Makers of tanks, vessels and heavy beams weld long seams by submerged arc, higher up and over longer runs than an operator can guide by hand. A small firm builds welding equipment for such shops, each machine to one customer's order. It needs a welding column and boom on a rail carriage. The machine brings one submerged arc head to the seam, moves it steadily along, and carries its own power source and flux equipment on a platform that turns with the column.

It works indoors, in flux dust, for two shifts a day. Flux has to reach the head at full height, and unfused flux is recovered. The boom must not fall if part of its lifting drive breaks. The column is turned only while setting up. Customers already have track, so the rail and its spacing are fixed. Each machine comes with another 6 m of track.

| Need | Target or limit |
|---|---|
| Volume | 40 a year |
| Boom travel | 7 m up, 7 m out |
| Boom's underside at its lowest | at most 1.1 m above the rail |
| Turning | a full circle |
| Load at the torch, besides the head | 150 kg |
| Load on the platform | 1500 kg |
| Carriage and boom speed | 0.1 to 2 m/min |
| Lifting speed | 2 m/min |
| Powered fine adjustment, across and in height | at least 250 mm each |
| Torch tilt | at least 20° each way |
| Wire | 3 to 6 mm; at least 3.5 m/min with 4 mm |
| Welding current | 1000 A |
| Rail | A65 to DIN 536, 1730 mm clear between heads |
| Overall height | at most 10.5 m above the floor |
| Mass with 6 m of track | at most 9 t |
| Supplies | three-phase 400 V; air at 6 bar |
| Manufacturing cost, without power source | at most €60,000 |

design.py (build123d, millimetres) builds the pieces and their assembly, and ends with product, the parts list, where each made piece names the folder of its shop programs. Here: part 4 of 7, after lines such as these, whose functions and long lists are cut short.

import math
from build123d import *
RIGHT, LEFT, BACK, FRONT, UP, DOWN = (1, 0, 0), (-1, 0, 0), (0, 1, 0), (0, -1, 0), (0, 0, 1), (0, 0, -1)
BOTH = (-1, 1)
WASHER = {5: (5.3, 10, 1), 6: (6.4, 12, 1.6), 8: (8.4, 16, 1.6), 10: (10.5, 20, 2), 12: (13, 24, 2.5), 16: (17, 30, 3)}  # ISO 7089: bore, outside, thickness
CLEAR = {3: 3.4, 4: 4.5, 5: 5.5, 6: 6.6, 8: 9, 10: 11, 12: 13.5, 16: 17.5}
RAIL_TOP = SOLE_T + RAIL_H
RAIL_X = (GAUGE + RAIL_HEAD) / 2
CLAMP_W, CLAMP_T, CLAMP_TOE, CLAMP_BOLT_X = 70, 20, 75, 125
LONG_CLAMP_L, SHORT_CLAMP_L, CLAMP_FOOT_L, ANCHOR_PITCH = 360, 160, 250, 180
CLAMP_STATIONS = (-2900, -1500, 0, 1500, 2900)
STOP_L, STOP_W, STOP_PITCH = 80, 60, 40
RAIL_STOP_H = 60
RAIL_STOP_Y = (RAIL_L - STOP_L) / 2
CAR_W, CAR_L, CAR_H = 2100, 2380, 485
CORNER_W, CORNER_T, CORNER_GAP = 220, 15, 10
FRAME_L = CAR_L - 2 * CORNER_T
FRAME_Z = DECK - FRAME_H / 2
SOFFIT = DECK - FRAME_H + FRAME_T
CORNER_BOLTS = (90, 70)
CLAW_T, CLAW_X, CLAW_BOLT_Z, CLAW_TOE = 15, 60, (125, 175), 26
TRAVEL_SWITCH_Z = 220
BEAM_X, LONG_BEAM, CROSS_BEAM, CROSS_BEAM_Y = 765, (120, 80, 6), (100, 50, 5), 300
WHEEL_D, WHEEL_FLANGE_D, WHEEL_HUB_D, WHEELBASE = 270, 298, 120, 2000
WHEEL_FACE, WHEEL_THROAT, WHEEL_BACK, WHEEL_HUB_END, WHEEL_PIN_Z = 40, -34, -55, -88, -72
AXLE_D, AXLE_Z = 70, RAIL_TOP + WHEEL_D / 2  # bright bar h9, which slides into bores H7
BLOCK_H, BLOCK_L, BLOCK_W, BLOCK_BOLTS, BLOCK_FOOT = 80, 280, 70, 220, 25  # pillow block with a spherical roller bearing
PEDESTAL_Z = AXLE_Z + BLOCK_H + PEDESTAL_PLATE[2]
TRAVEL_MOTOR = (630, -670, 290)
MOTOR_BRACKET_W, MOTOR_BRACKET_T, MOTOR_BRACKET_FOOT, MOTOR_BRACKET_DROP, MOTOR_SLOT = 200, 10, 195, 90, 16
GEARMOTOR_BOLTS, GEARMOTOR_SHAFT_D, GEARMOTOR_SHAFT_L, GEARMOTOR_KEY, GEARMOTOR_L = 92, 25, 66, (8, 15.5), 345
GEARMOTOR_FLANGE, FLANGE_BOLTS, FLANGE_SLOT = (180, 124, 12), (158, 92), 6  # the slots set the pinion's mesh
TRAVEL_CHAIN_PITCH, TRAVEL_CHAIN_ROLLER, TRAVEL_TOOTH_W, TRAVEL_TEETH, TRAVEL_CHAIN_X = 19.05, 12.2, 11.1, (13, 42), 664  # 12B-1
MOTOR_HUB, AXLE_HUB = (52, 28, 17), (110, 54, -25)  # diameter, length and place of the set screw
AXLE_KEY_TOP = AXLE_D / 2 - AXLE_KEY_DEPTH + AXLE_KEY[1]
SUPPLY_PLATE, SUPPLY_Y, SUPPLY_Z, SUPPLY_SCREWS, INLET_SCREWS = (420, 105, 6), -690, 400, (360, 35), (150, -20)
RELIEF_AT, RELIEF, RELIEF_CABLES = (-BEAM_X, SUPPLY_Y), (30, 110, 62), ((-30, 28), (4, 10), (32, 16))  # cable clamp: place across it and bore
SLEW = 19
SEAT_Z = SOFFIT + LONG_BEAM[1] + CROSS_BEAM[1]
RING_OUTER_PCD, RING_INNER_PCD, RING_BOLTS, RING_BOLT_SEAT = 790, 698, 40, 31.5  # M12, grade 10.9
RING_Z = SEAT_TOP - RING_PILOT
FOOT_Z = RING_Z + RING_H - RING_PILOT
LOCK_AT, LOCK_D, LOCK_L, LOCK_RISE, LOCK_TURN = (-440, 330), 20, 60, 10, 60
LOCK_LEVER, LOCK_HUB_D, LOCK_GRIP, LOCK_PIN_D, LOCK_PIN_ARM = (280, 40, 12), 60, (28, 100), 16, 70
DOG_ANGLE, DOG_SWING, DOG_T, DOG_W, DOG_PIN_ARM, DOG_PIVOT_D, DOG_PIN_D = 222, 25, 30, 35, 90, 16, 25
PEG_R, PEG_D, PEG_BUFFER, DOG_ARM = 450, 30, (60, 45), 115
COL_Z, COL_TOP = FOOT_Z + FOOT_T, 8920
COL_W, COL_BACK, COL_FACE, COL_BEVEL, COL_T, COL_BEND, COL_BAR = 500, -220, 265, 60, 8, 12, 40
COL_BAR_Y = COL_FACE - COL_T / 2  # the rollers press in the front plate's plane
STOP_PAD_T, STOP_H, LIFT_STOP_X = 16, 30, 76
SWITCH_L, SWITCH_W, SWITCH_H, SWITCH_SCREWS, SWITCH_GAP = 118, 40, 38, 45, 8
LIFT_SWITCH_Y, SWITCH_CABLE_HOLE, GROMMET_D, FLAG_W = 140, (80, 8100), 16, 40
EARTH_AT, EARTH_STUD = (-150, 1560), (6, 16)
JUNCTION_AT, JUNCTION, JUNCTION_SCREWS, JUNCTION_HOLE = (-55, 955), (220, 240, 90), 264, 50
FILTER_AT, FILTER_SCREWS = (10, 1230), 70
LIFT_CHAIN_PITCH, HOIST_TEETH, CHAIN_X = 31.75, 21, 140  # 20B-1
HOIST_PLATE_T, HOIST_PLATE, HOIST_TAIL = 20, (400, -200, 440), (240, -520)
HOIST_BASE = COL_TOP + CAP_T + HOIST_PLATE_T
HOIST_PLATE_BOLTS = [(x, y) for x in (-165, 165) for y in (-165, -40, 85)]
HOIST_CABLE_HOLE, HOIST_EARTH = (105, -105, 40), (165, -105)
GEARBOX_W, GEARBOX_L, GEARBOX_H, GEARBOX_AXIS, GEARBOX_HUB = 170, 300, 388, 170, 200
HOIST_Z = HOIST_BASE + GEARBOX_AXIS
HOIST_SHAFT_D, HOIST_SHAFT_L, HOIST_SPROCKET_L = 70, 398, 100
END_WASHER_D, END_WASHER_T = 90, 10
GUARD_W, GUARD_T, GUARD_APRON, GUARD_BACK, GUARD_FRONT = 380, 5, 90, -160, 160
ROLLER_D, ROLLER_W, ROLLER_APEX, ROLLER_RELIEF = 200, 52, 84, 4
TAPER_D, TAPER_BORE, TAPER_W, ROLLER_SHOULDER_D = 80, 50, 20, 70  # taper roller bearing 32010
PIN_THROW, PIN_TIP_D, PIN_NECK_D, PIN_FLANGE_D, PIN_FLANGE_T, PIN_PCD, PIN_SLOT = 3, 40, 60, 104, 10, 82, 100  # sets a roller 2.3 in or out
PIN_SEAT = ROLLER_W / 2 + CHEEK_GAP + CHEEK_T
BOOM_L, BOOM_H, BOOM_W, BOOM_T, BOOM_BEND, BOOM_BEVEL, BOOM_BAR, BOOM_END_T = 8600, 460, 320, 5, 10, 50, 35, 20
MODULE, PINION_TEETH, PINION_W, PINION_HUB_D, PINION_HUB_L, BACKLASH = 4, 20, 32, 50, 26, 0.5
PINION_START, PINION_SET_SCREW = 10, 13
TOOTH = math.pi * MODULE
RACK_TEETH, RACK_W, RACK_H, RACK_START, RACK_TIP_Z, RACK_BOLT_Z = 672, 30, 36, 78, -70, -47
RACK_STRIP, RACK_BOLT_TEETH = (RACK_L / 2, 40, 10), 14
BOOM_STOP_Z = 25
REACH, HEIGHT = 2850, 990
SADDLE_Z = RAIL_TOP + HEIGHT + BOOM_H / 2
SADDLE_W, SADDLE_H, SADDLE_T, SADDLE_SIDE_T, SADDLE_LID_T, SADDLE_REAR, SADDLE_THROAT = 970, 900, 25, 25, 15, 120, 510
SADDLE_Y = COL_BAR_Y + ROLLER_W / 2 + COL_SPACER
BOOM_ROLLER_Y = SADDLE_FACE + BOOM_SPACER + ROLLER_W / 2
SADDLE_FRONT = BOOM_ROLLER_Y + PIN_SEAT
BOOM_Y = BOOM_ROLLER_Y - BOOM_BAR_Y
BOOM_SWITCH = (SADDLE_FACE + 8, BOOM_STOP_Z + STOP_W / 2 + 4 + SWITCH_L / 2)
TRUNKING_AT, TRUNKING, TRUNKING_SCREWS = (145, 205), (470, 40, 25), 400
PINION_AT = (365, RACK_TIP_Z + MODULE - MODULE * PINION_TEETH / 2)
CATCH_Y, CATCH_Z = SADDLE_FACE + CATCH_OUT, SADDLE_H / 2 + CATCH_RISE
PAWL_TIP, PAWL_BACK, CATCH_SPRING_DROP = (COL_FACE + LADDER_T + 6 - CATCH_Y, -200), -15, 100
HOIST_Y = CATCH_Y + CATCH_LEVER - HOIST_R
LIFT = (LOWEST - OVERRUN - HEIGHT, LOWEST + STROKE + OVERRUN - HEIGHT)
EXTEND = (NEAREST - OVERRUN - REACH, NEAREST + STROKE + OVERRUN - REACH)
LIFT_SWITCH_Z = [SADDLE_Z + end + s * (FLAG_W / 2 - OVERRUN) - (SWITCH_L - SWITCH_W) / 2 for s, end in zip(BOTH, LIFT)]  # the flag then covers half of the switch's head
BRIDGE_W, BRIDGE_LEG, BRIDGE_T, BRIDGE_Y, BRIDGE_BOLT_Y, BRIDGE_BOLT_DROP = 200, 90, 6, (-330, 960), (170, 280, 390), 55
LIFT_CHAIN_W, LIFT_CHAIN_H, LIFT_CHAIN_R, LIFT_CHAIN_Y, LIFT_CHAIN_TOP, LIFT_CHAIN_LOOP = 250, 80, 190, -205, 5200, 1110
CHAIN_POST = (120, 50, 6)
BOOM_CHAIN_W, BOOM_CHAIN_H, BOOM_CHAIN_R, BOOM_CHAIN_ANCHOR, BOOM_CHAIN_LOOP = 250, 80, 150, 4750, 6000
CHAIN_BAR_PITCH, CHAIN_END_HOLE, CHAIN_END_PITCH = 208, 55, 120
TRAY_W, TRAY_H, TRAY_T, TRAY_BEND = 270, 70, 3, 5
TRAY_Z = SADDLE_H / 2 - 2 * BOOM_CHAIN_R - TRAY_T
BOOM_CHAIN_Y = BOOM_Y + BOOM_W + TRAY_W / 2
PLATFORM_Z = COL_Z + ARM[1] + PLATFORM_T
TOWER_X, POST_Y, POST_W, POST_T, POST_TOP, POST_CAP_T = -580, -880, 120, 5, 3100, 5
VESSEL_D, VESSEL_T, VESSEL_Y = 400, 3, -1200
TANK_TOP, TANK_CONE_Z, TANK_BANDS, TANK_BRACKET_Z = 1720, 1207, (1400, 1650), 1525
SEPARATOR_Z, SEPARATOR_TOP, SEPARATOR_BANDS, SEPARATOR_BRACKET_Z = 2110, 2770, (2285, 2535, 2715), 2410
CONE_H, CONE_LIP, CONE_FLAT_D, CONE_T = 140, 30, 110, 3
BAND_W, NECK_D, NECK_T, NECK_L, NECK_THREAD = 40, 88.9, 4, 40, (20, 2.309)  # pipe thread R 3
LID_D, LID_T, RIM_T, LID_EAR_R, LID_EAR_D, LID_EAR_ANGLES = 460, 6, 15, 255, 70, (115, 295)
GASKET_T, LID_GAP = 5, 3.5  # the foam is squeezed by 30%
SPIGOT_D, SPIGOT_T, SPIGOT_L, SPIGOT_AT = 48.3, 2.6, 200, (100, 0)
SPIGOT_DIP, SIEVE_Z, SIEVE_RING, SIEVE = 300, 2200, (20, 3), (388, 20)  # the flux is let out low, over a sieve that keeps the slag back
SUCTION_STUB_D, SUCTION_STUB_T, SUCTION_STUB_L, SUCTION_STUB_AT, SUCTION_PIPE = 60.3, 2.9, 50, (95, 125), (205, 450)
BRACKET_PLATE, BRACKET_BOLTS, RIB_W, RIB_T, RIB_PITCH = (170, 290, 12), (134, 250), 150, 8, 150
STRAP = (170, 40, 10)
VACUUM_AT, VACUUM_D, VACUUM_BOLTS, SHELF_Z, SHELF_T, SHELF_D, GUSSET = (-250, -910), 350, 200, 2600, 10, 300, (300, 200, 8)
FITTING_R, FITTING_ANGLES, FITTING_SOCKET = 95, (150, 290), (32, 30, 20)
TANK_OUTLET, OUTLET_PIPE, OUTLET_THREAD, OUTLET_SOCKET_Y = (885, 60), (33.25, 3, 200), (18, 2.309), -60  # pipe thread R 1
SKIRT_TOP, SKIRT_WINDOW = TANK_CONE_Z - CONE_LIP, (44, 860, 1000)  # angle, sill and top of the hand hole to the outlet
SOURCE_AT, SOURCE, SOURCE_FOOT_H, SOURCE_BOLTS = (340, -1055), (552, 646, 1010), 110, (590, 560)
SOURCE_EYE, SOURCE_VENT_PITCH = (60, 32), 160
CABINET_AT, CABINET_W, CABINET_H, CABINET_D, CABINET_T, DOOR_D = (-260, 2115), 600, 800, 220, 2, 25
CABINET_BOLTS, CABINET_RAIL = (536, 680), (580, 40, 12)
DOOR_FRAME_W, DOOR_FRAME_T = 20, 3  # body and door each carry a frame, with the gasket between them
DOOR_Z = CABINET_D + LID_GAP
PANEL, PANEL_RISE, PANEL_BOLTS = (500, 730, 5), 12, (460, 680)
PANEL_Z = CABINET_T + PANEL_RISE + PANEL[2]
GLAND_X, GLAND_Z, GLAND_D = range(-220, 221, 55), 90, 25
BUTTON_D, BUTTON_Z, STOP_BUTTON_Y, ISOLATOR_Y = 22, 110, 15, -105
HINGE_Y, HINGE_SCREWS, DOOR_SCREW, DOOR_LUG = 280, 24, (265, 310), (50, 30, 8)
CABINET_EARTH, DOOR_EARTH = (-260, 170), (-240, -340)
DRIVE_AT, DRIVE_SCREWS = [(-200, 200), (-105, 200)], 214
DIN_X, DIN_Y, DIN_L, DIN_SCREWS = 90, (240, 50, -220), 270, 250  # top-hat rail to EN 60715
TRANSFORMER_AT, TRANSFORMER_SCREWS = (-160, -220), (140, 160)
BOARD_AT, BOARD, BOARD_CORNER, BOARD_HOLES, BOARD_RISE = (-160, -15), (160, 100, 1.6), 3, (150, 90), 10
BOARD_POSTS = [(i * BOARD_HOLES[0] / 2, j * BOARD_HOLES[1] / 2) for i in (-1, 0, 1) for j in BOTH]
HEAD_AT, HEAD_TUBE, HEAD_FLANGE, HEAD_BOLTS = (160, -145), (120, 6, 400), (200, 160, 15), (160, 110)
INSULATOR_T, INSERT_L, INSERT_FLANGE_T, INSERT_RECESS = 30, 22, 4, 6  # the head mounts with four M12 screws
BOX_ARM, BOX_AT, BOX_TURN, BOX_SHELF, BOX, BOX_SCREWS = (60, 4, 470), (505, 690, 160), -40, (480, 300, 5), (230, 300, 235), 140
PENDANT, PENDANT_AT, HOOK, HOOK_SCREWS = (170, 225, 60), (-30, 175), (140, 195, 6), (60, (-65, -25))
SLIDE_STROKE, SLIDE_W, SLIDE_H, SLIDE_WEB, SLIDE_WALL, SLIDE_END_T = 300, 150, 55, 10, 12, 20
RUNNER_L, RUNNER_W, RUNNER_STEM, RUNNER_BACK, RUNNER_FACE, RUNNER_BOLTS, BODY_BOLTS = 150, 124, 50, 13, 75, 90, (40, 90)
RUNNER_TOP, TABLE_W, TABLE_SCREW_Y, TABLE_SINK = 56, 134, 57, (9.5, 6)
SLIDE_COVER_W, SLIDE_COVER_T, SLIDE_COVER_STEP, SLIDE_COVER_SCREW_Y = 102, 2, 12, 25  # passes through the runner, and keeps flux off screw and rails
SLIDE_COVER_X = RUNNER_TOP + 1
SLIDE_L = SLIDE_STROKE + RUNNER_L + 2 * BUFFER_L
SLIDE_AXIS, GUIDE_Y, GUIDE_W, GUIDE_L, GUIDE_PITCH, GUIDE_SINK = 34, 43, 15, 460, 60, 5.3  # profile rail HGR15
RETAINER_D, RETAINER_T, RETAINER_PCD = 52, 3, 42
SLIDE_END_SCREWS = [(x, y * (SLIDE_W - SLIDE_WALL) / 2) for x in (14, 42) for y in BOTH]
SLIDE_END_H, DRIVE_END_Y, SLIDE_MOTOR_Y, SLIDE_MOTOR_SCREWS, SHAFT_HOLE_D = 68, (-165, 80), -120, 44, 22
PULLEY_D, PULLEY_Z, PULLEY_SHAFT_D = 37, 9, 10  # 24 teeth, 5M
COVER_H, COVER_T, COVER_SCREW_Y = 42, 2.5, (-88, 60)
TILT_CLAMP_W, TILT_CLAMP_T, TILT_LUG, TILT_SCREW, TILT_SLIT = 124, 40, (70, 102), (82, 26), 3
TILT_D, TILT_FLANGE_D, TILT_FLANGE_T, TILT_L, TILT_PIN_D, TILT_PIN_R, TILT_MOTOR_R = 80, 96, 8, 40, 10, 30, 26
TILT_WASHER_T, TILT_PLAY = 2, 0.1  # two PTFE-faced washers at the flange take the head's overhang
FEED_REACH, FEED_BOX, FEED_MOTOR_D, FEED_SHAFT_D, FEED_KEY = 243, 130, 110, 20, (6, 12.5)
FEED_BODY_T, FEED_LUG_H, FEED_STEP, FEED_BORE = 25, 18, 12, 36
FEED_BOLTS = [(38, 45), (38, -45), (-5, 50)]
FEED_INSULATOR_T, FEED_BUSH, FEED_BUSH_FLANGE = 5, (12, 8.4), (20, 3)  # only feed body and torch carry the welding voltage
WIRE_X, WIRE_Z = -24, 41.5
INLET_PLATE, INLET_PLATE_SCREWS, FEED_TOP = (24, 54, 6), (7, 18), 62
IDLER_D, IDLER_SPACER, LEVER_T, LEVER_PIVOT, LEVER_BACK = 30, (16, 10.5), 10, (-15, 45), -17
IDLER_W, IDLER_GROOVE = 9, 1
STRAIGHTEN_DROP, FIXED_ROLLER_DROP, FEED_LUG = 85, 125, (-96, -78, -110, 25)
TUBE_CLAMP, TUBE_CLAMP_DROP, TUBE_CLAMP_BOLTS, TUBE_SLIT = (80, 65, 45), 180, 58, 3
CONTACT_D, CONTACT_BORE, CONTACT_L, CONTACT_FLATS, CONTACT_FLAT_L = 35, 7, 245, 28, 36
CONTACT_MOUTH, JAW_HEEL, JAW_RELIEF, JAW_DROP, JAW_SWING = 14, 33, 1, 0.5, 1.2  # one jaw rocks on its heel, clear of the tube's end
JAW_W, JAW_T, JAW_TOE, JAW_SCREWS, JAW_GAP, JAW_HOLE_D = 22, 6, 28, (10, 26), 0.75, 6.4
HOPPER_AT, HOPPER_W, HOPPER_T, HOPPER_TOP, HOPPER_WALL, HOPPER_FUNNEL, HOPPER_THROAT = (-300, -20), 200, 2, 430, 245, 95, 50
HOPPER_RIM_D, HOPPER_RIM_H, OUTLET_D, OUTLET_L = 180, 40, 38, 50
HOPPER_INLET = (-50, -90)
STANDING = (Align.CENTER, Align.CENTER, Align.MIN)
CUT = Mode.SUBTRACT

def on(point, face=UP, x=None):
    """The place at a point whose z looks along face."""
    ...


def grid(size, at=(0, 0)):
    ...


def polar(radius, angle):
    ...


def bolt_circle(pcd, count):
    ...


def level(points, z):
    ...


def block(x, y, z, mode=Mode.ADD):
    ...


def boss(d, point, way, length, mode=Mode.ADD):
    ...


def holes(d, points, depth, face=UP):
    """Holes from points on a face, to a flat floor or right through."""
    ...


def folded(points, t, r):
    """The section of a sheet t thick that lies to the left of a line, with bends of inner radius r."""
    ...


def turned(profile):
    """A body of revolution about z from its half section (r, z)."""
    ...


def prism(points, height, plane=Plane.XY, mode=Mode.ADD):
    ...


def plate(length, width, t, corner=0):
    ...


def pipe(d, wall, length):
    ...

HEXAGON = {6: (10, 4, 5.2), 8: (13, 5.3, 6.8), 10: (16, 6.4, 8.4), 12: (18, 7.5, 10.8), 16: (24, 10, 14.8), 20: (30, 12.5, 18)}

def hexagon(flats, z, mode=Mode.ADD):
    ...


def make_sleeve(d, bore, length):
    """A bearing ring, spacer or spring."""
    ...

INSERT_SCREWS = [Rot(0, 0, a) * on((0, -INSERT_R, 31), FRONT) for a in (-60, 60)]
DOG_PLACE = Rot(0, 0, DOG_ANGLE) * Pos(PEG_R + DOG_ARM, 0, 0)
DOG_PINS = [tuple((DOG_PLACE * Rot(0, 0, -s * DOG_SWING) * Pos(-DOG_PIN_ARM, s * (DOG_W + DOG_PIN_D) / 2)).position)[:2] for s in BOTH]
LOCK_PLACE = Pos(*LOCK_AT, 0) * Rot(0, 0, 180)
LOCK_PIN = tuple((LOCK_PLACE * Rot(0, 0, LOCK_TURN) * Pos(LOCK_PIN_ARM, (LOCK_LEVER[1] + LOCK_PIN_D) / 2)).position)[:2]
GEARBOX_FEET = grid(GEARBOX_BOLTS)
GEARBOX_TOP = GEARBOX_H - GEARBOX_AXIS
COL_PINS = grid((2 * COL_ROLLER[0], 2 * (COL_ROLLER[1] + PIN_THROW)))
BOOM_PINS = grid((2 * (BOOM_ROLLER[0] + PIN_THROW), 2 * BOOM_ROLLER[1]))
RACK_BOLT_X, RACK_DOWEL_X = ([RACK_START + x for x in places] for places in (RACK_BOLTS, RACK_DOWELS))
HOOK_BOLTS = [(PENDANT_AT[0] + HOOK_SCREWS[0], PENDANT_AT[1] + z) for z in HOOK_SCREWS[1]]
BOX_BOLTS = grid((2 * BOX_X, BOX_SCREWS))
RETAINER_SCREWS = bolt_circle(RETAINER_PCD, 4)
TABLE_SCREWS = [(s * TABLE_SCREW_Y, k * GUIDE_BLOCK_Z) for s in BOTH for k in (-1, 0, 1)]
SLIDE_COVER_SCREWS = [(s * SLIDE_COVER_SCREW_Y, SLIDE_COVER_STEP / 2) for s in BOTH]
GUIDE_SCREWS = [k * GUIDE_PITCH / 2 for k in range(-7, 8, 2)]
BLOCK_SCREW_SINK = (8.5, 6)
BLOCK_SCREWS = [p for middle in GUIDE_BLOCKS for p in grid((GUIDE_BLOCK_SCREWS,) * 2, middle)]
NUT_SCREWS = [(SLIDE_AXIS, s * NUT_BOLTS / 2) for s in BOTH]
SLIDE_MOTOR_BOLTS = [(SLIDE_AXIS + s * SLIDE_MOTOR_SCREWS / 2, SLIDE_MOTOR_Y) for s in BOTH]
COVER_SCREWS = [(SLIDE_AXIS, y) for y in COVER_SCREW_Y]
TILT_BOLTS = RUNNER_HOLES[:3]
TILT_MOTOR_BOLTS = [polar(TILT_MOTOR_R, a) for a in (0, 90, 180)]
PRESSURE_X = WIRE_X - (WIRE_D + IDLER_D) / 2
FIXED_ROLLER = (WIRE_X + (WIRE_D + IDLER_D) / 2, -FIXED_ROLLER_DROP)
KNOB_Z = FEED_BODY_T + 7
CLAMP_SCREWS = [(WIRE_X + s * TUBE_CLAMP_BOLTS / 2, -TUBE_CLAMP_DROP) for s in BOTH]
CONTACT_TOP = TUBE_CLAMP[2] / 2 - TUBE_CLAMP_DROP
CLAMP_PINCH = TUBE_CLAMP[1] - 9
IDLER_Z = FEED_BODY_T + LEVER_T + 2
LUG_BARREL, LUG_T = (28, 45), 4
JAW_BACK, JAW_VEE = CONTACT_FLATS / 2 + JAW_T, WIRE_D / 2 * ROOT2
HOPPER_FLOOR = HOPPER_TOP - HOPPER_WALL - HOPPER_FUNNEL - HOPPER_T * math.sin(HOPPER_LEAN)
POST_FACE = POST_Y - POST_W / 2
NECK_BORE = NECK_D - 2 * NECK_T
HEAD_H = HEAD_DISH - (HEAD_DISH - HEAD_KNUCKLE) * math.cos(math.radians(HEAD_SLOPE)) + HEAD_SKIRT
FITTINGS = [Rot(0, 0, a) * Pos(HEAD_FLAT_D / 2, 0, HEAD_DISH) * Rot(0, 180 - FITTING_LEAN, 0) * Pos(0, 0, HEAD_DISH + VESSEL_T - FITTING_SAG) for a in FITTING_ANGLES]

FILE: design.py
def make_tank_fitting():
    """A valve with its gauge or knob, on a threaded stem."""
    with BuildPart() as part:
        boss(FITTING_SOCKET[2], (0, 0, 0), DOWN, 18)
        hexagon(30, (0, 16))
        boss(34, (0, 0, 16), UP, 70)
        boss(63, (12, 0, 62), RIGHT, 28)
    return part.part


OUTLET_DROP = SKIRT_TOP - CONE_H - CONE_T - NECK_L - TANK_OUTLET[0]


def make_outlet_elbow():
    """Screws on the tank's lower neck and turns the flux into the outlet pipe; z = 0 is the neck's end."""
    drop, (d, wall, _) = OUTLET_DROP, OUTLET_PIPE
    with BuildPart() as part:
        turned([(0, -drop - 26), (24, -drop - 26), (NECK_D / 2 + 8, -10), (NECK_D / 2 + 8, 20), (NECK_D / 2, 20), (NECK_D / 2, 0), (NECK_BORE / 2, 0), (15, -drop - 16), (0, -drop - 16)])
        boss(44, (0, -20, -drop), FRONT, -OUTLET_SOCKET_Y - 20)
        holes(d - 2 * wall, [(0, OUTLET_SOCKET_Y, -drop)], -OUTLET_SOCKET_Y, FRONT)
        holes(d, [(0, OUTLET_SOCKET_Y, -drop)], OUTLET_THREAD[0], FRONT)
    return part.part


def make_outlet_pipe():
    with BuildPart() as part:
        pipe(*OUTLET_PIPE)
    return part.part


LID_EARS = [polar(LID_EAR_R, a) for a in LID_EAR_ANGLES]


def eared_disc(t):
    with BuildSketch() as outline:
        Circle(LID_D / 2)
        with Locations(*LID_EARS):
            Circle(LID_EAR_D / 2)
    extrude(outline.sketch, t)


def make_separator_rim():
    with BuildPart() as part:
        eared_disc(RIM_T)
        holes(VESSEL_D, [(0, 0, RIM_T)], RIM_T)
        holes(8, level(LID_EARS, RIM_T), RIM_T)
    return part.part


def make_lid_gasket():
    return make_sleeve(LID_D, VESSEL_D, GASKET_T)


def make_separator_lid():
    with BuildPart() as part:
        eared_disc(LID_T)
        holes(CLEAR[8], level(LID_EARS, LID_T), LID_T)
        holes(SPIGOT_D + 0.4, [(*SPIGOT_AT, LID_T)], LID_T)
        holes(SUCTION_STUB_D - 2 * SUCTION_STUB_T, [(*SUCTION_STUB_AT, LID_T)], LID_T)
    return part.part


def make_suction_stub():
    with BuildPart() as part:
        pipe(SUCTION_STUB_D, SUCTION_STUB_T, SUCTION_STUB_L)
    return part.part


def make_lid_spigot():
    """Takes the hose that picks up unfused flux, and reaches down into the separator."""
    with BuildPart() as part:
        pipe(SPIGOT_D, SPIGOT_T, SPIGOT_L + SPIGOT_DIP)
    return part.part


def make_bracket_plate():
    with BuildPart() as part:
        plate(*BRACKET_PLATE, 8)
        holes(10, level(grid(BRACKET_BOLTS), BRACKET_PLATE[2]), BRACKET_PLATE[2])
    return part.part


def make_bracket_rib():
    """About the vessel's axis."""
    with BuildPart() as part:
        with BuildSketch():
            Rectangle(RIB_W, POST_FACE - BRACKET_PLATE[2] - VESSEL_Y, align=(Align.CENTER, Align.MIN))
            Circle(VESSEL_D / 2, mode=CUT)
        extrude(amount=RIB_T)
    return part.part


def make_post_strap():
    with BuildPart() as part:
        plate(*STRAP)
        holes(CLEAR[10], [(s * BRACKET_BOLTS[0] / 2, 0, STRAP[2]) for s in BOTH], STRAP[2])
    return part.part


def make_source_base():
    w, deep, _ = SOURCE
    with BuildPart() as part:
        plate(w, deep, SOURCE_FOOT_H)
        block((70 - w / 2, w / 2 - 70), (-deep, deep), (0, 70), CUT)  # fork pockets
        block((-w, w), (110 - deep / 2, deep / 2 - 110), (0, 70), CUT)
        with Locations(*level(grid((SOURCE_BOLTS[0] - 10, SOURCE_BOLTS[1])), 0)):
            Box(50, 50, 5, align=STANDING)
        holes(CLEAR[10], level(grid(SOURCE_BOLTS), 5), 5)
        block((-200, 200), (-180, 220), (SOURCE_FOOT_H, 560))  # transformer and choke
    return part.part


def make_source_case():
    w, deep, h = SOURCE
    with BuildPart() as part:
        block((-w / 2, w / 2), (20 - deep / 2, deep / 2), (SOURCE_FOOT_H, h))
        fillet(part.edges().filter_by(Axis.Y).group_by(Axis.Z)[-1], 8)
        block((8 - w / 2, w / 2 - 8), (28 - deep / 2, deep / 2 - 8), (SOURCE_FOOT_H, h - 8), CUT)
        with Locations(*[(s * w / 2, y, z) for s in BOTH for y in range(-228, 240, 24) for z in range(h - 110, 2 * SOURCE_FOOT_H, -SOURCE_VENT_PITCH)]):  # vents
            Box(8, 10, 110, mode=CUT)
        for s in BOTH:  # lifting eyes
            with BuildSketch(Plane.YZ.offset(s * (w / 2 - 24))):
                with Locations((0, h + SOURCE_EYE[0] / 2 - 4)):
                    RectangleRounded(SOURCE_EYE[0], SOURCE_EYE[0], 20)
                    Circle(SOURCE_EYE[1] / 2, mode=CUT)
            extrude(amount=4, both=True)
        for s in BOTH:
            for y, z in grid((deep - 90, h - SOURCE_FOOT_H - 90), (10, (h + SOURCE_FOOT_H) / 2)):
                boss(14, (s * w / 2, y, z), (s, 0, 0), 4)
    return part.part


def make_source_front():
    w, deep, h = SOURCE
    front = -deep / 2
    with BuildPart() as part:
        block((-w / 2, w / 2), (front, front + 20), (SOURCE_FOOT_H, h))
        for s in BOTH:  # handles
            block((s * (w / 2 - 8), s * (w / 2 - 34)), (front - 55, front), (h - 195, h - 15))
            block((s * (w / 2 - 8), s * (w / 2 - 34)), (front - 32, front), (h - 172, h - 38), CUT)
        block((-w / 2, w / 2), (front, front + 2), (h - 225, h - 221), CUT)  # seam under the panel
        for x, d in ((-110, 26), (-30, 26), (60, 26), (160, 60)):
            boss(d, (x, front, h - 115), FRONT, 16)
    return part.part


# ---------------------------------------------------------------- Cabinet; z = 0 is the outside of its back

HINGE_HOLES = [(-CABINET_W / 2, s * HINGE_Y, CABINET_D + k * HINGE_SCREWS / 2) for s in BOTH for k in BOTH]
DOOR_SCREWS = [(DOOR_SCREW[0], s * DOOR_SCREW[1]) for s in BOTH]
PANEL_SCREWS = {
    4: [(x, y + s * DRIVE_SCREWS / 2) for x, y in DRIVE_AT for s in BOTH] + [(DIN_X + s * DIN_SCREWS / 2, y) for y in DIN_Y for s in BOTH],
    5: grid(TRANSFORMER_SCREWS, TRANSFORMER_AT),
    3: [(BOARD_AT[0] + x, BOARD_AT[1] + y) for x, y in BOARD_POSTS],
}
HINGE_PILOT = 3.3


def make_cabinet_body():
    x, t = CABINET_W / 2, CABINET_T
    with BuildPart() as part:
        with BuildSketch(Plane.XZ):
            add(folded([(-x, CABINET_D), (-x, 0), (x, 0), (x, CABINET_D)], t, t))
        extrude(amount=CABINET_H / 2 - t, both=True)
        holes(CLEAR[8], level(grid(CABINET_BOLTS), t), t)
        holes(BUTTON_D + 0.5, [(x, y, BUTTON_Z) for y in (STOP_BUTTON_Y, ISOLATOR_Y)], t, RIGHT)
        holes(HINGE_PILOT, HINGE_HOLES[0::2], t, LEFT)
    return part.part


def cabinet_end(depth=CABINET_D):
    with BuildSketch() as outline:
        Rectangle(CABINET_W, depth, align=(Align.CENTER, Align.MIN))
        fillet(outline.vertices().group_by(Axis.Y)[0], 2 * CABINET_T)
    extrude(outline.sketch, CABINET_T)


def make_cabinet_roof():
    with BuildPart() as part:
        cabinet_end()
    return part.part


def make_cabinet_floor():
    with BuildPart() as part:
        cabinet_end()
        holes(GLAND_D + 0.5, [(x, GLAND_Z, CABINET_T) for x in GLAND_X], CABINET_T)
    return part.part


DOOR_FACE = CABINET_D + DOOR_D
DOOR_EDGE = DOOR_FACE - DOOR_Z


def make_cabinet_door():
    """z = 0 is the edge toward the body."""
    x, t = CABINET_W / 2, CABINET_T
    with BuildPart() as part:
        with BuildSketch(Plane.XZ):
            add(folded([(x, 0), (x, DOOR_EDGE), (-x, DOOR_EDGE), (-x, 0)], t, t))
        extrude(amount=CABINET_H / 2 - t, both=True)
        holes(CLEAR[6], level(DOOR_SCREWS, DOOR_EDGE), t)
        holes(HINGE_PILOT, [(u, y, z - DOOR_Z) for u, y, z in HINGE_HOLES[1::2]], t, LEFT)
    return part.part


def make_door_end():
    with BuildPart() as part:
        cabinet_end(DOOR_EDGE)
    return part.part


def door_ring(t):
    w, h = CABINET_W - 2 * CABINET_T, CABINET_H - 2 * CABINET_T
    with BuildSketch() as outline:
        Rectangle(w, h)
        RectangleRounded(w - 2 * DOOR_FRAME_W, h - 2 * DOOR_FRAME_W, 5, mode=CUT)
    extrude(outline.sketch, t)


def make_door_frame():
    with BuildPart() as part:
        door_ring(DOOR_FRAME_T)
    return part.part


def make_door_gasket():
    with BuildPart() as part:
        door_ring(GASKET_T)
    return part.part


DOOR_LUG_X = CABINET_W / 2 - CABINET_T - DOOR_LUG[0] / 2


def make_door_lug():
    with BuildPart() as part:
        plate(*DOOR_LUG)
        holes(6, [(DOOR_SCREW[0] - DOOR_LUG_X, 0, DOOR_LUG[2])], DOOR_LUG[2])
    return part.part


def make_door_hinge():
    with BuildPart() as part:
        plate(HINGE_SCREWS + 16, 50, 3, 3)
        boss(10, (0, -25, 5), BACK, 50)
        holes(4.5, [(s * HINGE_SCREWS / 2, 0, 3) for s in BOTH], 3)
    return part.part


def make_mounting_plate():
    with BuildPart() as part:
        plate(*PANEL, 8)
        holes(CLEAR[8], level(grid(PANEL_BOLTS), PANEL[2]), PANEL[2])
        for d, points in PANEL_SCREWS.items():
            holes(d, level(points, PANEL[2]), PANEL[2])
    return part.part


def make_speed_drive():
    with BuildPart() as part:
        plate(80, DRIVE_SCREWS - 24, 150, 6)
        plate(40, DRIVE_SCREWS + 14, 3, 3)
        block((-28, 28), (10, 75), (147, 150), CUT)  # keypad
        holes(CLEAR[4], [(0, s * DRIVE_SCREWS / 2, 3) for s in BOTH], 3)
    return part.part


def make_transformer():
    with BuildPart() as part:
        plate(TRANSFORMER_SCREWS[0] + 34, TRANSFORMER_SCREWS[1] + 16, 3)
        plate(174, 90, 150)
        with Locations((0, 0, 25)):
            Box(110, 120, 100, align=STANDING)
        holes(CLEAR[5], level(grid(TRANSFORMER_SCREWS), 3), 3)
    return part.part


def make_din_rail():
    half = [(13.5, 0), (13.5, 6.5), (17.5, 6.5), (17.5, 7.5), (12.5, 7.5), (12.5, 1)]
    with BuildPart() as part:
        prism(half + [(-y, z) for y, z in half[::-1]], DIN_L, Plane.YZ.offset(-DIN_L / 2))
        holes(CLEAR[4], [(s * DIN_SCREWS / 2, 0, 1) for s in BOTH], 1)
    return part.part


def make_rail_unit(width, height, depth):
    """Switchgear that clips on the top-hat rail."""
    with BuildPart() as part:
        block((-width / 2, width / 2), (-height / 2, height / 2), (4, depth - 20))
        block((-width / 2, width / 2), (-22.5, 22.5), (4, depth))
        block((-width, width), (-16.9, 16.9), (4, 7.5), CUT)
        block((-width, width), (-17.5, 17.5), (6.5, 7.5), CUT)
    return part.part


def make_relay_board():
    with BuildPart() as part:
        plate(*BOARD, BOARD_CORNER)
        holes(3.2, level(BOARD_POSTS, BOARD[2]), BOARD[2])
    return part.part


def make_board_post():
    with BuildPart() as part:
        hexagon(5.5, (0, BOARD_RISE))
        boss(3, (0, 0, 0), DOWN, 6)
        holes(3, [(0, 0, BOARD_RISE)], 7)
    return part.part


def make_panel_head(d, height, grip=0):
    """The outer part of a stop button or isolator, on its threaded neck."""
    with BuildPart() as part:
        turned([(0, -14), (BUTTON_D / 2, -14), (BUTTON_D / 2, 0), (d / 2, 0), (d / 2, 5), (13, 7), (13, height - 12), (20, height - 10), (19, height - 2), (0, height)])
        if grip:
            block((-7, 7), (-grip / 2, grip / 2), (5, height + 4))
    return part.part


def make_contact_block(size, depth):
    with BuildPart() as part:
        plate(size, size, depth, 4)
        holes(BUTTON_D, [(0, 0, 0)], 16, DOWN)
    return part.part


def make_gland():
    with BuildPart() as part:
        hexagon(33, (0, 20))
        turned([(0, -10), (GLAND_D / 2, -10), (GLAND_D / 2, 20), (15, 20), (12, 32), (0, 32)])
        holes(16.2, [(0, 0, 32)], 42)
    return part.part


def make_gland_nut():
    with BuildPart() as part:
        hexagon(32, (0, 6))
        holes(GLAND_D, [(0, 0, 6)], 6)
    return part.part


# ---------------------------------------------------------------- Places

WORLD = Location()
FLIP = Rot(180, 0, 0)
COLUMN = Rot(0, 0, SLEW)
SADDLE = COLUMN * Pos(0, 0, SADDLE_Z)
HOIST = COLUMN * Pos(0, HOIST_Y, HOIST_Z)
CATCH = SADDLE * Pos(0, CATCH_Y, CATCH_Z)
TOWER = COLUMN * Pos(TOWER_X, VESSEL_Y, 0)

CABINET = COLUMN * on((-COL_W / 2 - CABINET_RAIL[2], *CABINET_AT), LEFT, FRONT)
BOOM = SADDLE * Pos(-REACH, BOOM_Y, 0)
HEAD_FACE = -2 * HEAD_FLANGE[2] - HEAD_TUBE[2]
CROSS = BOOM * on((HEAD_FACE - INSULATOR_T, *HEAD_AT), FRONT, LEFT)
RISER = BOOM * on((HEAD_FACE - INSULATOR_T - RUNNER_FACE, *HEAD_AT), UP, LEFT)
SWIVEL = RISER * on((RUNNER_FACE, 0, 0), RIGHT, BACK)
SPIGOT = SWIVEL * Pos(0, 0, TILT_WASHER_T)
MOTOR = SPIGOT * on((FEED_BOX / 2, 0, TILT_L + FEED_REACH), RIGHT, DOWN)
FEED = MOTOR * Pos(0, 0, FEED_INSULATOR_T)
WIRE = FEED * on((WIRE_X, 0, WIRE_Z), BACK, RIGHT)
HOPPER = MOTOR * on((HOPPER_AT[0], 0, -HOPPER_AT[1] - FEED_BOX / 2), BACK, RIGHT)
SLIDES = (CROSS, RISER)

RAILS = [Pos(s * RAIL_X, 0, 0) for s in BOTH]
RAIL_STOPS = [rail * Pos(0, s * RAIL_STOP_Y, RAIL_TOP) * Rot(0, 0, 90) for rail in RAILS for s in BOTH]
CLAMP_SIDES = [[rail * Pos(0, y, 0) * Rot(0, 0, a) for rail in RAILS for y in CLAMP_STATIONS] for a in (180, 0)]
LONG_CLAMPS, SHORT_CLAMPS = (
    [side * Pos(CLAMP_TOE + length / 2, 0, CLAMP_T) for side in sides] for sides, length in zip(CLAMP_SIDES, (LONG_CLAMP_L, SHORT_CLAMP_L)))
CLAMP_HEELS = [p * Pos((length - CLAMP_W) / 2, 0, 0) for places, length in ((LONG_CLAMPS, LONG_CLAMP_L), (SHORT_CLAMPS, SHORT_CLAMP_L)) for p in places]
AXLES = [on((0, s * WHEELBASE / 2, AXLE_Z), RIGHT, FRONT) for s in BOTH]
WHEELS = [axle * side * Pos(0, 0, RAIL_X) for axle in AXLES for side in (FLIP, WORLD)]
BLOCKS = [on((s * BEAM_X, k * WHEELBASE / 2, AXLE_Z), (-s, 0, 0), (0, -s, 0)) for k in BOTH for s in BOTH]
PEDESTALS = [Pos(s * BEAM_X, k * WHEELBASE / 2, PEDESTAL_Z) * Rot(0, 0, 90) for k in BOTH for s in BOTH]
CORNERS = [on((s * RAIL_X, k * FRAME_L / 2, 0), (0, k, 0), (-k, 0, 0)) for s in BOTH for k in BOTH]
TRAVEL_DRIVE = on(TRAVEL_MOTOR, RIGHT, DOWN)
MOTOR_SPROCKET = TRAVEL_DRIVE * Pos(0, 0, TRAVEL_CHAIN_X - TRAVEL_MOTOR[0])
SUPPLY = on((-CAR_W / 2, SUPPLY_Y, SUPPLY_Z), LEFT, FRONT)
DOG = COLUMN * Pos(0, 0, FOOT_Z) * DOG_PLACE
LOCK = COLUMN * LOCK_PLACE
LOCK_HEAD = LOCK * Pos(0, 0, COL_Z + LOCK_RISE)
PEG = Pos(*polar(PEG_R, DOG_ANGLE + 180), SEAT_Z)

LIFT_STOP_Z = (SADDLE_Z + LIFT[0] - (SADDLE_H + STOP_L) / 2, SADDLE_Z + LIFT[1] + (SADDLE_H + STOP_L) / 2)
BOOM_STOP_X = [REACH + end + s * (SADDLE_W + STOP_L) / 2 for s, end in zip(BOTH, EXTEND)]
STOPS = [COLUMN * on((s * LIFT_STOP_X, COL_FACE, z), BACK, UP) for z in LIFT_STOP_Z for s in BOTH] + [BOOM * on((x, 0, BOOM_STOP_Z), FRONT, RIGHT) for x in BOOM_STOP_X]
SWITCHES = ([corner * Pos(0, TRAVEL_SWITCH_Z, CORNER_T) * Rot(0, 0, 90) for corner in CORNERS[2:]]
            + [COLUMN * on((-COL_W / 2, LIFT_SWITCH_Y, z), LEFT, UP) for z in LIFT_SWITCH_Z]
            + [SADDLE * on((s * SADDLE_W / 2, *BOOM_SWITCH), (s, 0, 0), UP) for s in BOTH])
JUNCTION_PLACE = COLUMN * on((-COL_W / 2, *JUNCTION_AT), LEFT, FRONT)
FILTER_PLACE = COLUMN * on((-COL_W / 2, *FILTER_AT), LEFT, FRONT)
TRUNKING_PLACE = SADDLE * on((-SADDLE_W / 2, *TRUNKING_AT), LEFT, UP)

# Each pin's z looks toward its flange, and its x from the roller's axis toward its own
COL_PIN_PLACES = [SADDLE * on((x, COL_BAR_Y, z), FRONT, (0, 0, math.copysign(1, z))) for x, z in COL_PINS]
BOOM_PIN_PLACES = [SADDLE * on((x, BOOM_ROLLER_Y, z), BACK, (math.copysign(1, x), 0, 0)) for x, z in BOOM_PINS]
PINS = COL_PIN_PLACES + BOOM_PIN_PLACES
ROLLERS = [pin * Pos(-PIN_THROW, 0, 0) for pin in PINS]
TAPERS = [roller * side * Pos(0, 0, ROLLER_W / 2 - TAPER_W) for roller in ROLLERS for side in (WORLD, FLIP)]
BOOM_DRIVE = SADDLE * on((PINION_AT[0], SADDLE_Y, PINION_AT[1]), BACK, UP)
PINION_TURN = math.degrees((TOOTH / 2 - (REACH + PINION_AT[0] - RACK_START) % TOOTH) / (MODULE * PINION_TEETH / 2))
PINION = BOOM_DRIVE * Rot(0, 0, PINION_TURN)
HOIST_SHAFT = HOIST * on((0, 0, 0), RIGHT, UP)
BRIDGE = SADDLE * Pos(SADDLE_W / 2, 0, SADDLE_H / 2)
LIFT_CHAIN_X = (COL_W / 2 + CHAIN_POST[1], SADDLE_W / 2 + BRIDGE_W)
LIFT_CHAIN_ENDS = [COLUMN * on((x, LIFT_CHAIN_Y, z), BACK, RIGHT) for x, z in zip(LIFT_CHAIN_X, (LIFT_CHAIN_TOP, SADDLE_Z + SADDLE_H / 2))]
BOOM_CHAIN_ENDS = [BOOM * on((BOOM_CHAIN_ANCHOR, BOOM_W + TRAY_W / 2, TRAY_Z + TRAY_T), BACK, UP), BRIDGE * on((BRIDGE_W / 2, BOOM_CHAIN_Y, 0), BACK, UP)]
SHELF = BOOM * Pos(BOX_AT) * Rot(0, 0, BOX_TURN)
HOOK_PLACE = BOOM * on((-HOOK[2], *PENDANT_AT), RIGHT, BACK)
TIP_FACE = BOOM * on((0, *HEAD_AT), LEFT, FRONT)
BRACKETS = [COLUMN * on((TOWER_X, POST_FACE, z), FRONT, RIGHT) for z in (TANK_BRACKET_Z, SEPARATOR_BRACKET_Z)]
VACUUM = COLUMN * Pos(*VACUUM_AT, SHELF_Z)
SOURCE_PLACE = COLUMN * Pos(*SOURCE_AT, PLATFORM_Z)
TANK_NECK_Z = TANK_CONE_Z - CONE_LIP - CONE_H - CONE_T - NECK_L
PANEL_TOP = CABINET * Pos(0, 0, PANEL_Z)
BUTTONS = [CABINET * on((CABINET_W / 2, y, BUTTON_Z), RIGHT, UP) for y in (STOP_BUTTON_Y, ISOLATOR_Y)]
GLANDS = [CABINET * on((x, -CABINET_H / 2, GLAND_Z), FRONT, RIGHT) for x in GLAND_X]
HINGES = [CABINET * on((-CABINET_W / 2, s * HINGE_Y, CABINET_D), LEFT, UP) for s in BOTH]
SLIDE_TOPS = [slide * Pos(0, 0, SLIDE_L / 2) for slide in SLIDES]
RETAINERS = [top * Pos(SLIDE_AXIS, 0, SLIDE_END_T) for top in SLIDE_TOPS]
PULLEYS = [top * Pos(SLIDE_AXIS, y, SLIDE_END_T + PULLEY_Z) for top in SLIDE_TOPS for y in (0, SLIDE_MOTOR_Y)]
TUBE_CLAMP_PLACE = FEED * on((WIRE_X, CONTACT_TOP - TUBE_CLAMP[2], FEED_STEP), BACK, LEFT)
PINCH = TUBE_CLAMP_PLACE * on((-TUBE_CLAMP[0] / 2, CLAMP_PINCH, TUBE_CLAMP[2] / 2), LEFT, BACK)
CONTACT = WIRE * Pos(0, 0, CONTACT_TOP - CONTACT_L)
JAWS = [CONTACT * Pos(0, 0, -JAW_DROP) * Rot(0, 0, a) for a in (0, 180)]
INLET = FEED * on((WIRE_X, FEED_TOP, 0), BACK, LEFT)
HOPPER_BACK = HOPPER * Pos(0, 0, HOPPER_TOP) * Rot(0, 0, 90)
HOPPER_MOUTH = HOPPER * Pos(0, 0, HOPPER_TOP + HOPPER_T + HOPPER_RIM_H)
HOPPER_STUBS = [HOPPER * Pos(0, 0, HOPPER_FLOOR - HOPPER_T) * FLIP, HOPPER_BACK * on((HOPPER_W / 2, *HOPPER_INLET), RIGHT, DOWN)]
FLUX_VALVES = [stub * Pos(0, 0, OUTLET_L - 25) * FLIP * Rot(0, 0, -60) for stub in HOPPER_STUBS]
SLIDE_ENDS = [slide * side * Pos(0, 0, SLIDE_L / 2) for slide in SLIDES for side in (FLIP, WORLD)]
TANK_HEAD = TOWER * Pos(0, 0, TANK_TOP + HEAD_H) * FLIP
TANK_VALVES = [TANK_HEAD * seat * Pos(0, 0, FITTING_SOCKET[1]) * Rot(0, 0, 180) for seat in FITTINGS]
LID_TOP = TOWER * Pos(0, 0, SEPARATOR_TOP + LID_GAP + LID_T)
RELIEF_PLACE = Pos(*RELIEF_AT, SOFFIT)
EARTH_STUDS = [CABINET * on((CABINET_EARTH[0], CABINET_T - CABINET_H / 2, CABINET_EARTH[1]), BACK), CABINET * on((*DOOR_EARTH, DOOR_FACE - CABINET_T), DOWN)]
EARTH_SCREWS = [COLUMN * on((-COL_W / 2, *EARTH_AT), LEFT), COLUMN * Pos(*HOIST_EARTH, HOIST_BASE)]
IDLERS = [(PRESSURE_X, 0), (PRESSURE_X, -STRAIGHTEN_DROP), FIXED_ROLLER]
LEVER_BACKS = [FEED * on((x + LEVER_BACK, y, KNOB_Z), LEFT) for x, y in IDLERS[:2]]


def spots(frames, points, face=UP):
    """Places for screws at points of one frame or several, their heads toward face."""
    return [frame * on(p, face) for frame in (frames if isinstance(frames, (list, tuple)) else [frames]) for p in points]


def pair(pitch, z):
    return [(s * pitch / 2, 0, z) for s in BOTH]


def chain_screws(ends):
    return spots(ends, [(6, CHAIN_END_HOLE, s * CHAIN_END_PITCH / 2) for s in BOTH], RIGHT)


def over_washer(seats, d):
    return [seat * Pos(0, 0, WASHER[d][2]) for seat in seats]


CLAMP_SEATS = spots(sum(CLAMP_SIDES, []), [(CLAMP_BOLT_X, 0, 2 * CLAMP_T)])
BLOCK_SEATS = spots(BLOCKS, [(s * BLOCK_BOLTS / 2, BLOCK_H - BLOCK_FOOT, 0) for s in BOTH], FRONT)
FEED_BODY_SEATS = spots(FEED, level(FEED_BOLTS, FEED_BODY_T + FEED_BUSH_FLANGE[1]))
TILT_SCREW_SEATS = spots(SWIVEL, [(TILT_LUG[0] / 2, *TILT_SCREW)], RIGHT)
SPRUNG_JAW_SEATS, FIXED_JAW_SEATS = (spots(jaw, [(JAW_BACK, 0, z) for z in JAW_SCREWS], RIGHT) for jaw in JAWS)
CABINET_SEATS = spots(CABINET, level(grid(CABINET_BOLTS), CABINET_T))
INNER_RING_SEATS = spots(COLUMN, level(bolt_circle(RING_INNER_PCD, RING_BOLTS), COL_Z))
TRAVEL_MOTOR_SEATS = spots(TRAVEL_DRIVE, level(grid((GEARMOTOR_BOLTS,) * 2), MOTOR_BRACKET_T))
BOOM_MOTOR_SEATS = spots(BOOM_DRIVE, level(grid(FLANGE_BOLTS), -GEARMOTOR_FLANGE[2]), DOWN)
PIN_FLANGE_SEATS = spots(PINS, pair(PIN_PCD, PIN_SEAT + PIN_FLANGE_T))

# Standard fasteners and their places; screws on what turns or shakes are set with thread-locking compound, except the lock screw and the tilt screw, which are loosened in use
FASTENERS = {
    "Clamp washer": ("ISO7089 M16", CLAMP_SEATS),
    "Clamp bolt": ("ISO4017 M16x40", over_washer(CLAMP_SEATS, 16)),
    "Rail stop screw": ("ISO4762 M12x80", spots(RAIL_STOPS, pair(STOP_PITCH, RAIL_STOP_H))),
    "Wheel pin": ("ISO2338 16x120", spots(WHEELS, [(-WHEEL_HUB_D / 2, 0, WHEEL_PIN_Z)], RIGHT)),
    "Axle set screw": ("ISO4026 M10x16", spots(AXLES[0], [(AXLE_KEY_TOP + 16, 0, TRAVEL_CHAIN_X + AXLE_HUB[2])], RIGHT)),
    "Insert set screw": ("ISO4026 M10x10", [place * screw for place in BLOCKS for screw in INSERT_SCREWS]),
    "Pillow block washer": ("ISO7089 M16", BLOCK_SEATS),
    "Pillow block bolt": ("ISO4017 M16x50", over_washer(BLOCK_SEATS, 16)),
    "Travel motor washer": ("ISO7089 M8", TRAVEL_MOTOR_SEATS),
    "Travel motor screw": ("ISO4762 M8x25", over_washer(TRAVEL_MOTOR_SEATS, 8)),
    "Sprocket set screw": ("ISO4026 M6x10", spots(MOTOR_SPROCKET, [(GEARMOTOR_KEY[1] + 10, 0, MOTOR_HUB[2])], RIGHT)),
    "Corner bolt": ("ISO4017 M12x40", spots(CORNERS, level(grid(CORNER_BOLTS, (0, FRAME_Z)), CORNER_T))),
    "Claw bolt": ("ISO4017 M12x30", spots(CORNERS, [(s * CLAW_X, z, CORNER_T + CLAW_T) for s in BOTH for z in CLAW_BOLT_Z])),
    "Supply plate screw": ("ISO4762 M8x14", spots(SUPPLY, [(s * SUPPLY_SCREWS[0] / 2, SUPPLY_SCREWS[1], SUPPLY_PLATE[2]) for s in BOTH])),
    "Inlet screw": ("ISO4762 M6x12", spots(SUPPLY, [(s * INLET_SCREWS[0] / 2, INLET_SCREWS[1], SUPPLY_PLATE[2] + 6) for s in BOTH])),
    "Switch screw": ("ISO4762 M5x45", spots(SWITCHES, pair(SWITCH_SCREWS, SWITCH_H))),
    "Outer ring screw": ("ISO4762 M12x50", spots(WORLD, level(bolt_circle(RING_OUTER_PCD, RING_BOLTS), RING_Z + RING_BOLT_SEAT))),
    "Inner ring washer": ("ISO7089 M12", INNER_RING_SEATS),
    "Inner ring bolt": ("ISO4017 M12x70", over_washer(INNER_RING_SEATS, 12)),
    "Stop peg": ("ISO2338 30x70", [PEG]),
    "Dog pin": ("ISO2338 25x60", spots(COLUMN, level(DOG_PINS, FOOT_Z + 60 - DOG_T), DOWN)),
    "Lock screw": (f"ISO4017 M{LOCK_D}x{LOCK_L}", [LOCK_HEAD]),
    "Lever set screw": ("ISO4026 M6x12", spots(LOCK_HEAD, [(0, -HEXAGON[LOCK_D][0] / 2 - 12, LOCK_LEVER[2] / 2)], FRONT)),
    "Lock pin": ("ISO2338 16x50", spots(COLUMN, [(*LOCK_PIN, COL_Z - 25)])),
    "End stop screw": ("ISO4762 M12x45", spots(STOPS, pair(STOP_PITCH, STOP_PAD_T + STOP_H))),
    "Junction box screw": ("ISO4762 M6x12", spots(JUNCTION_PLACE, [(0, s * JUNCTION_SCREWS / 2, 4) for s in BOTH])),
    "Filter screw": ("ISO4762 M5x10", spots(FILTER_PLACE, pair(FILTER_SCREWS, 3))),
    "Hoist plate bolt": ("ISO4017 M16x40", spots(COLUMN, level(HOIST_PLATE_BOLTS, HOIST_BASE))),
    "Gearbox bolt": ("ISO4017 M16x45", spots(HOIST, level(GEARBOX_FEET, -GEARBOX_AXIS - HOIST_PLATE_T), DOWN)),
    "Shaft end bolt": ("ISO4017 M12x30", spots([HOIST_SHAFT, HOIST_SHAFT * FLIP], [(0, 0, GEARBOX_HUB / 2 + HOIST_SPROCKET_L + END_WASHER_T)])),
    "Guard bolt": ("ISO4017 M10x20", spots(HOIST, level(GEARBOX_FEET, GEARBOX_TOP + GUARD_T))),
    "Pin flange washer": ("ISO7089 M8", PIN_FLANGE_SEATS),
    "Pin flange screw": ("ISO4762 M8x25", over_washer(PIN_FLANGE_SEATS, 8)),
    "Catch pin": ("ISO2338 12x60", spots(CATCH, [(x, -30, 0) for x in (-CHAIN_X, 0, CHAIN_X)], BACK)),
    "Spring pin": ("ISO2338 25x32", spots(CATCH, [(0, SADDLE_FRONT - CATCH_Y - 32, -CATCH_SPRING_DROP)], BACK)),
    "Boom motor washer": ("ISO7089 M8", BOOM_MOTOR_SEATS),
    "Boom motor screw": ("ISO4762 M8x30", over_washer(BOOM_MOTOR_SEATS, 8)),
    "Pinion set screw": ("ISO4026 M6x8", spots(PINION, [(GEARMOTOR_KEY[1] + 8, 0, PINION_START + PINION_SET_SCREW)], RIGHT)),
    "Bridge screw": ("ISO4762 M10x25", spots(BRIDGE, [(BRIDGE_T, y, -BRIDGE_BOLT_DROP) for y in BRIDGE_BOLT_Y], RIGHT)),
    "Trunking screw": ("ISO4762 M5x12", spots(TRUNKING_PLACE, pair(TRUNKING_SCREWS, 3))),
    "Lift chain screw": ("ISO4762 M6x12", chain_screws(LIFT_CHAIN_ENDS)),
    "Boom chain screw": ("ISO4762 M6x16", chain_screws(BOOM_CHAIN_ENDS)),
    "Tray nut": ("ISO4032 M6", [p * Pos(0, 0, -6 - TRAY_T) * FLIP for p in chain_screws(BOOM_CHAIN_ENDS[0])]),
    "Rack bolt": ("ISO4017 M8x45", spots(BOOM, [(x, -RACK_W, RACK_BOLT_Z) for x in RACK_BOLT_X], FRONT)),
    "Rack dowel": ("ISO2338 8x45", spots(BOOM, [(x, BOOM_T + RACK_STRIP[2], RACK_BOLT_Z) for x in RACK_DOWEL_X], FRONT)),
    "Box screw": ("ISO4762 M6x14", spots(SHELF, level(BOX_BOLTS, 0), DOWN)),
    "Pendant plate screw": ("ISO10642 M6x20", spots(BOOM, [(-HOOK[2], y, z) for y, z in HOOK_BOLTS], LEFT)),
    "Head bracket screw": ("ISO4762 M12x35", spots(TIP_FACE, level(grid(HEAD_BOLTS), HEAD_FLANGE[2]))),
    "Insulator screw": ("ISO4762 M12x35", spots(TIP_FACE, level(grid(HEAD_BOLTS), -HEAD_FACE - HEAD_FLANGE[2]), DOWN)),
    "Slide body screw": ("ISO10642 M8x25", spots(SLIDES, [(SLIDE_WEB, y, z) for y, z in grid(BODY_BOLTS)], RIGHT)),
    "Profile rail screw": ("ISO4762 M4x16", spots(SLIDES, [(SLIDE_WEB + GUIDE_W - GUIDE_SINK, s * GUIDE_Y, z) for s in BOTH for z in GUIDE_SCREWS], RIGHT)),
    "Guide block screw": ("ISO4762 M4x16", spots(SLIDES, [(RUNNER_TOP - BLOCK_SCREW_SINK[1], y, z) for y, z in BLOCK_SCREWS], RIGHT)),
    "Table screw": ("ISO4762 M5x25", spots(SLIDES, [(RUNNER_FACE - TABLE_SINK[1], y, z) for y, z in TABLE_SCREWS], RIGHT)),
    "Slide cover screw": ("ISO4762 M4x8", spots(SLIDE_ENDS, [(SLIDE_COVER_X + SLIDE_COVER_T, *p) for p in SLIDE_COVER_SCREWS], RIGHT)),
    "Retainer screw": ("ISO4762 M4x10", spots(RETAINERS, level(RETAINER_SCREWS, RETAINER_T))),
    "Idle end screw": ("ISO4762 M6x30", spots(SLIDES, level(SLIDE_END_SCREWS, -SLIDE_L / 2 - SLIDE_END_T), DOWN)),
    "Drive end screw": ("ISO4762 M6x30", spots(SLIDE_TOPS, level(SLIDE_END_SCREWS, SLIDE_END_T))),
    "Ball nut screw": ("ISO4762 M5x20", spots(SLIDES, level(NUT_SCREWS, RUNNER_L / 2 + 10))),
    "Slide motor screw": ("ISO4762 M5x30", spots(SLIDE_TOPS, level(SLIDE_MOTOR_BOLTS, SLIDE_END_T))),
    "Pulley set screw": ("ISO4026 M4x6", spots(PULLEYS, [(PULLEY_SHAFT_D / 2 + 6, 0, 19)], RIGHT)),
    "Cover screw": ("ISO4762 M4x50", spots(SLIDE_TOPS, level(COVER_SCREWS, SLIDE_END_T + COVER_H))),
    "Tilt pin": ("ISO2338 10x20", spots(SWIVEL, [(0, -TILT_PIN_R, -12)])),
    "Tilt clamp screw": ("ISO4762 M8x45", spots(SWIVEL, level(TILT_BOLTS, TILT_CLAMP_T - 9))),
    "Tilt screw washer": ("ISO7089 M12", TILT_SCREW_SEATS),
    "Tilt screw": ("ISO4762 M12x70", over_washer(TILT_SCREW_SEATS, 12)),
    "Spigot screw": ("ISO4762 M8x45", spots(SPIGOT, level(TILT_MOTOR_BOLTS, 9), DOWN)),
    "Feed body washer": ("ISO7089 M8", FEED_BODY_SEATS),
    "Feed body screw": ("ISO4762 M8x50", over_washer(FEED_BODY_SEATS, 8)),
    "Inlet plate screw": ("ISO4762 M5x16", spots(INLET, [(0, y, INLET_PLATE[2]) for y in INLET_PLATE_SCREWS])),
    "Idler washer": ("ISO7089 M10", spots(FEED, level(IDLERS[:2], FEED_BODY_T + LEVER_T))),
    "Idler screw": ("ISO4762 M10x20", spots(FEED, level(IDLERS[:2], IDLER_Z + IDLER_W))),
    "Fixed idler screw": ("ISO4762 M10x40", spots(FEED, level(IDLERS[2:], IDLER_Z + IDLER_W))),
    "Tube clamp screw": ("ISO4762 M8x25", spots(FEED, level(CLAMP_SCREWS, 0), DOWN)),
    "Pinch screw": ("ISO4762 M10x80", spots(PINCH, [(0, 0, 2 * LUG_T)])),
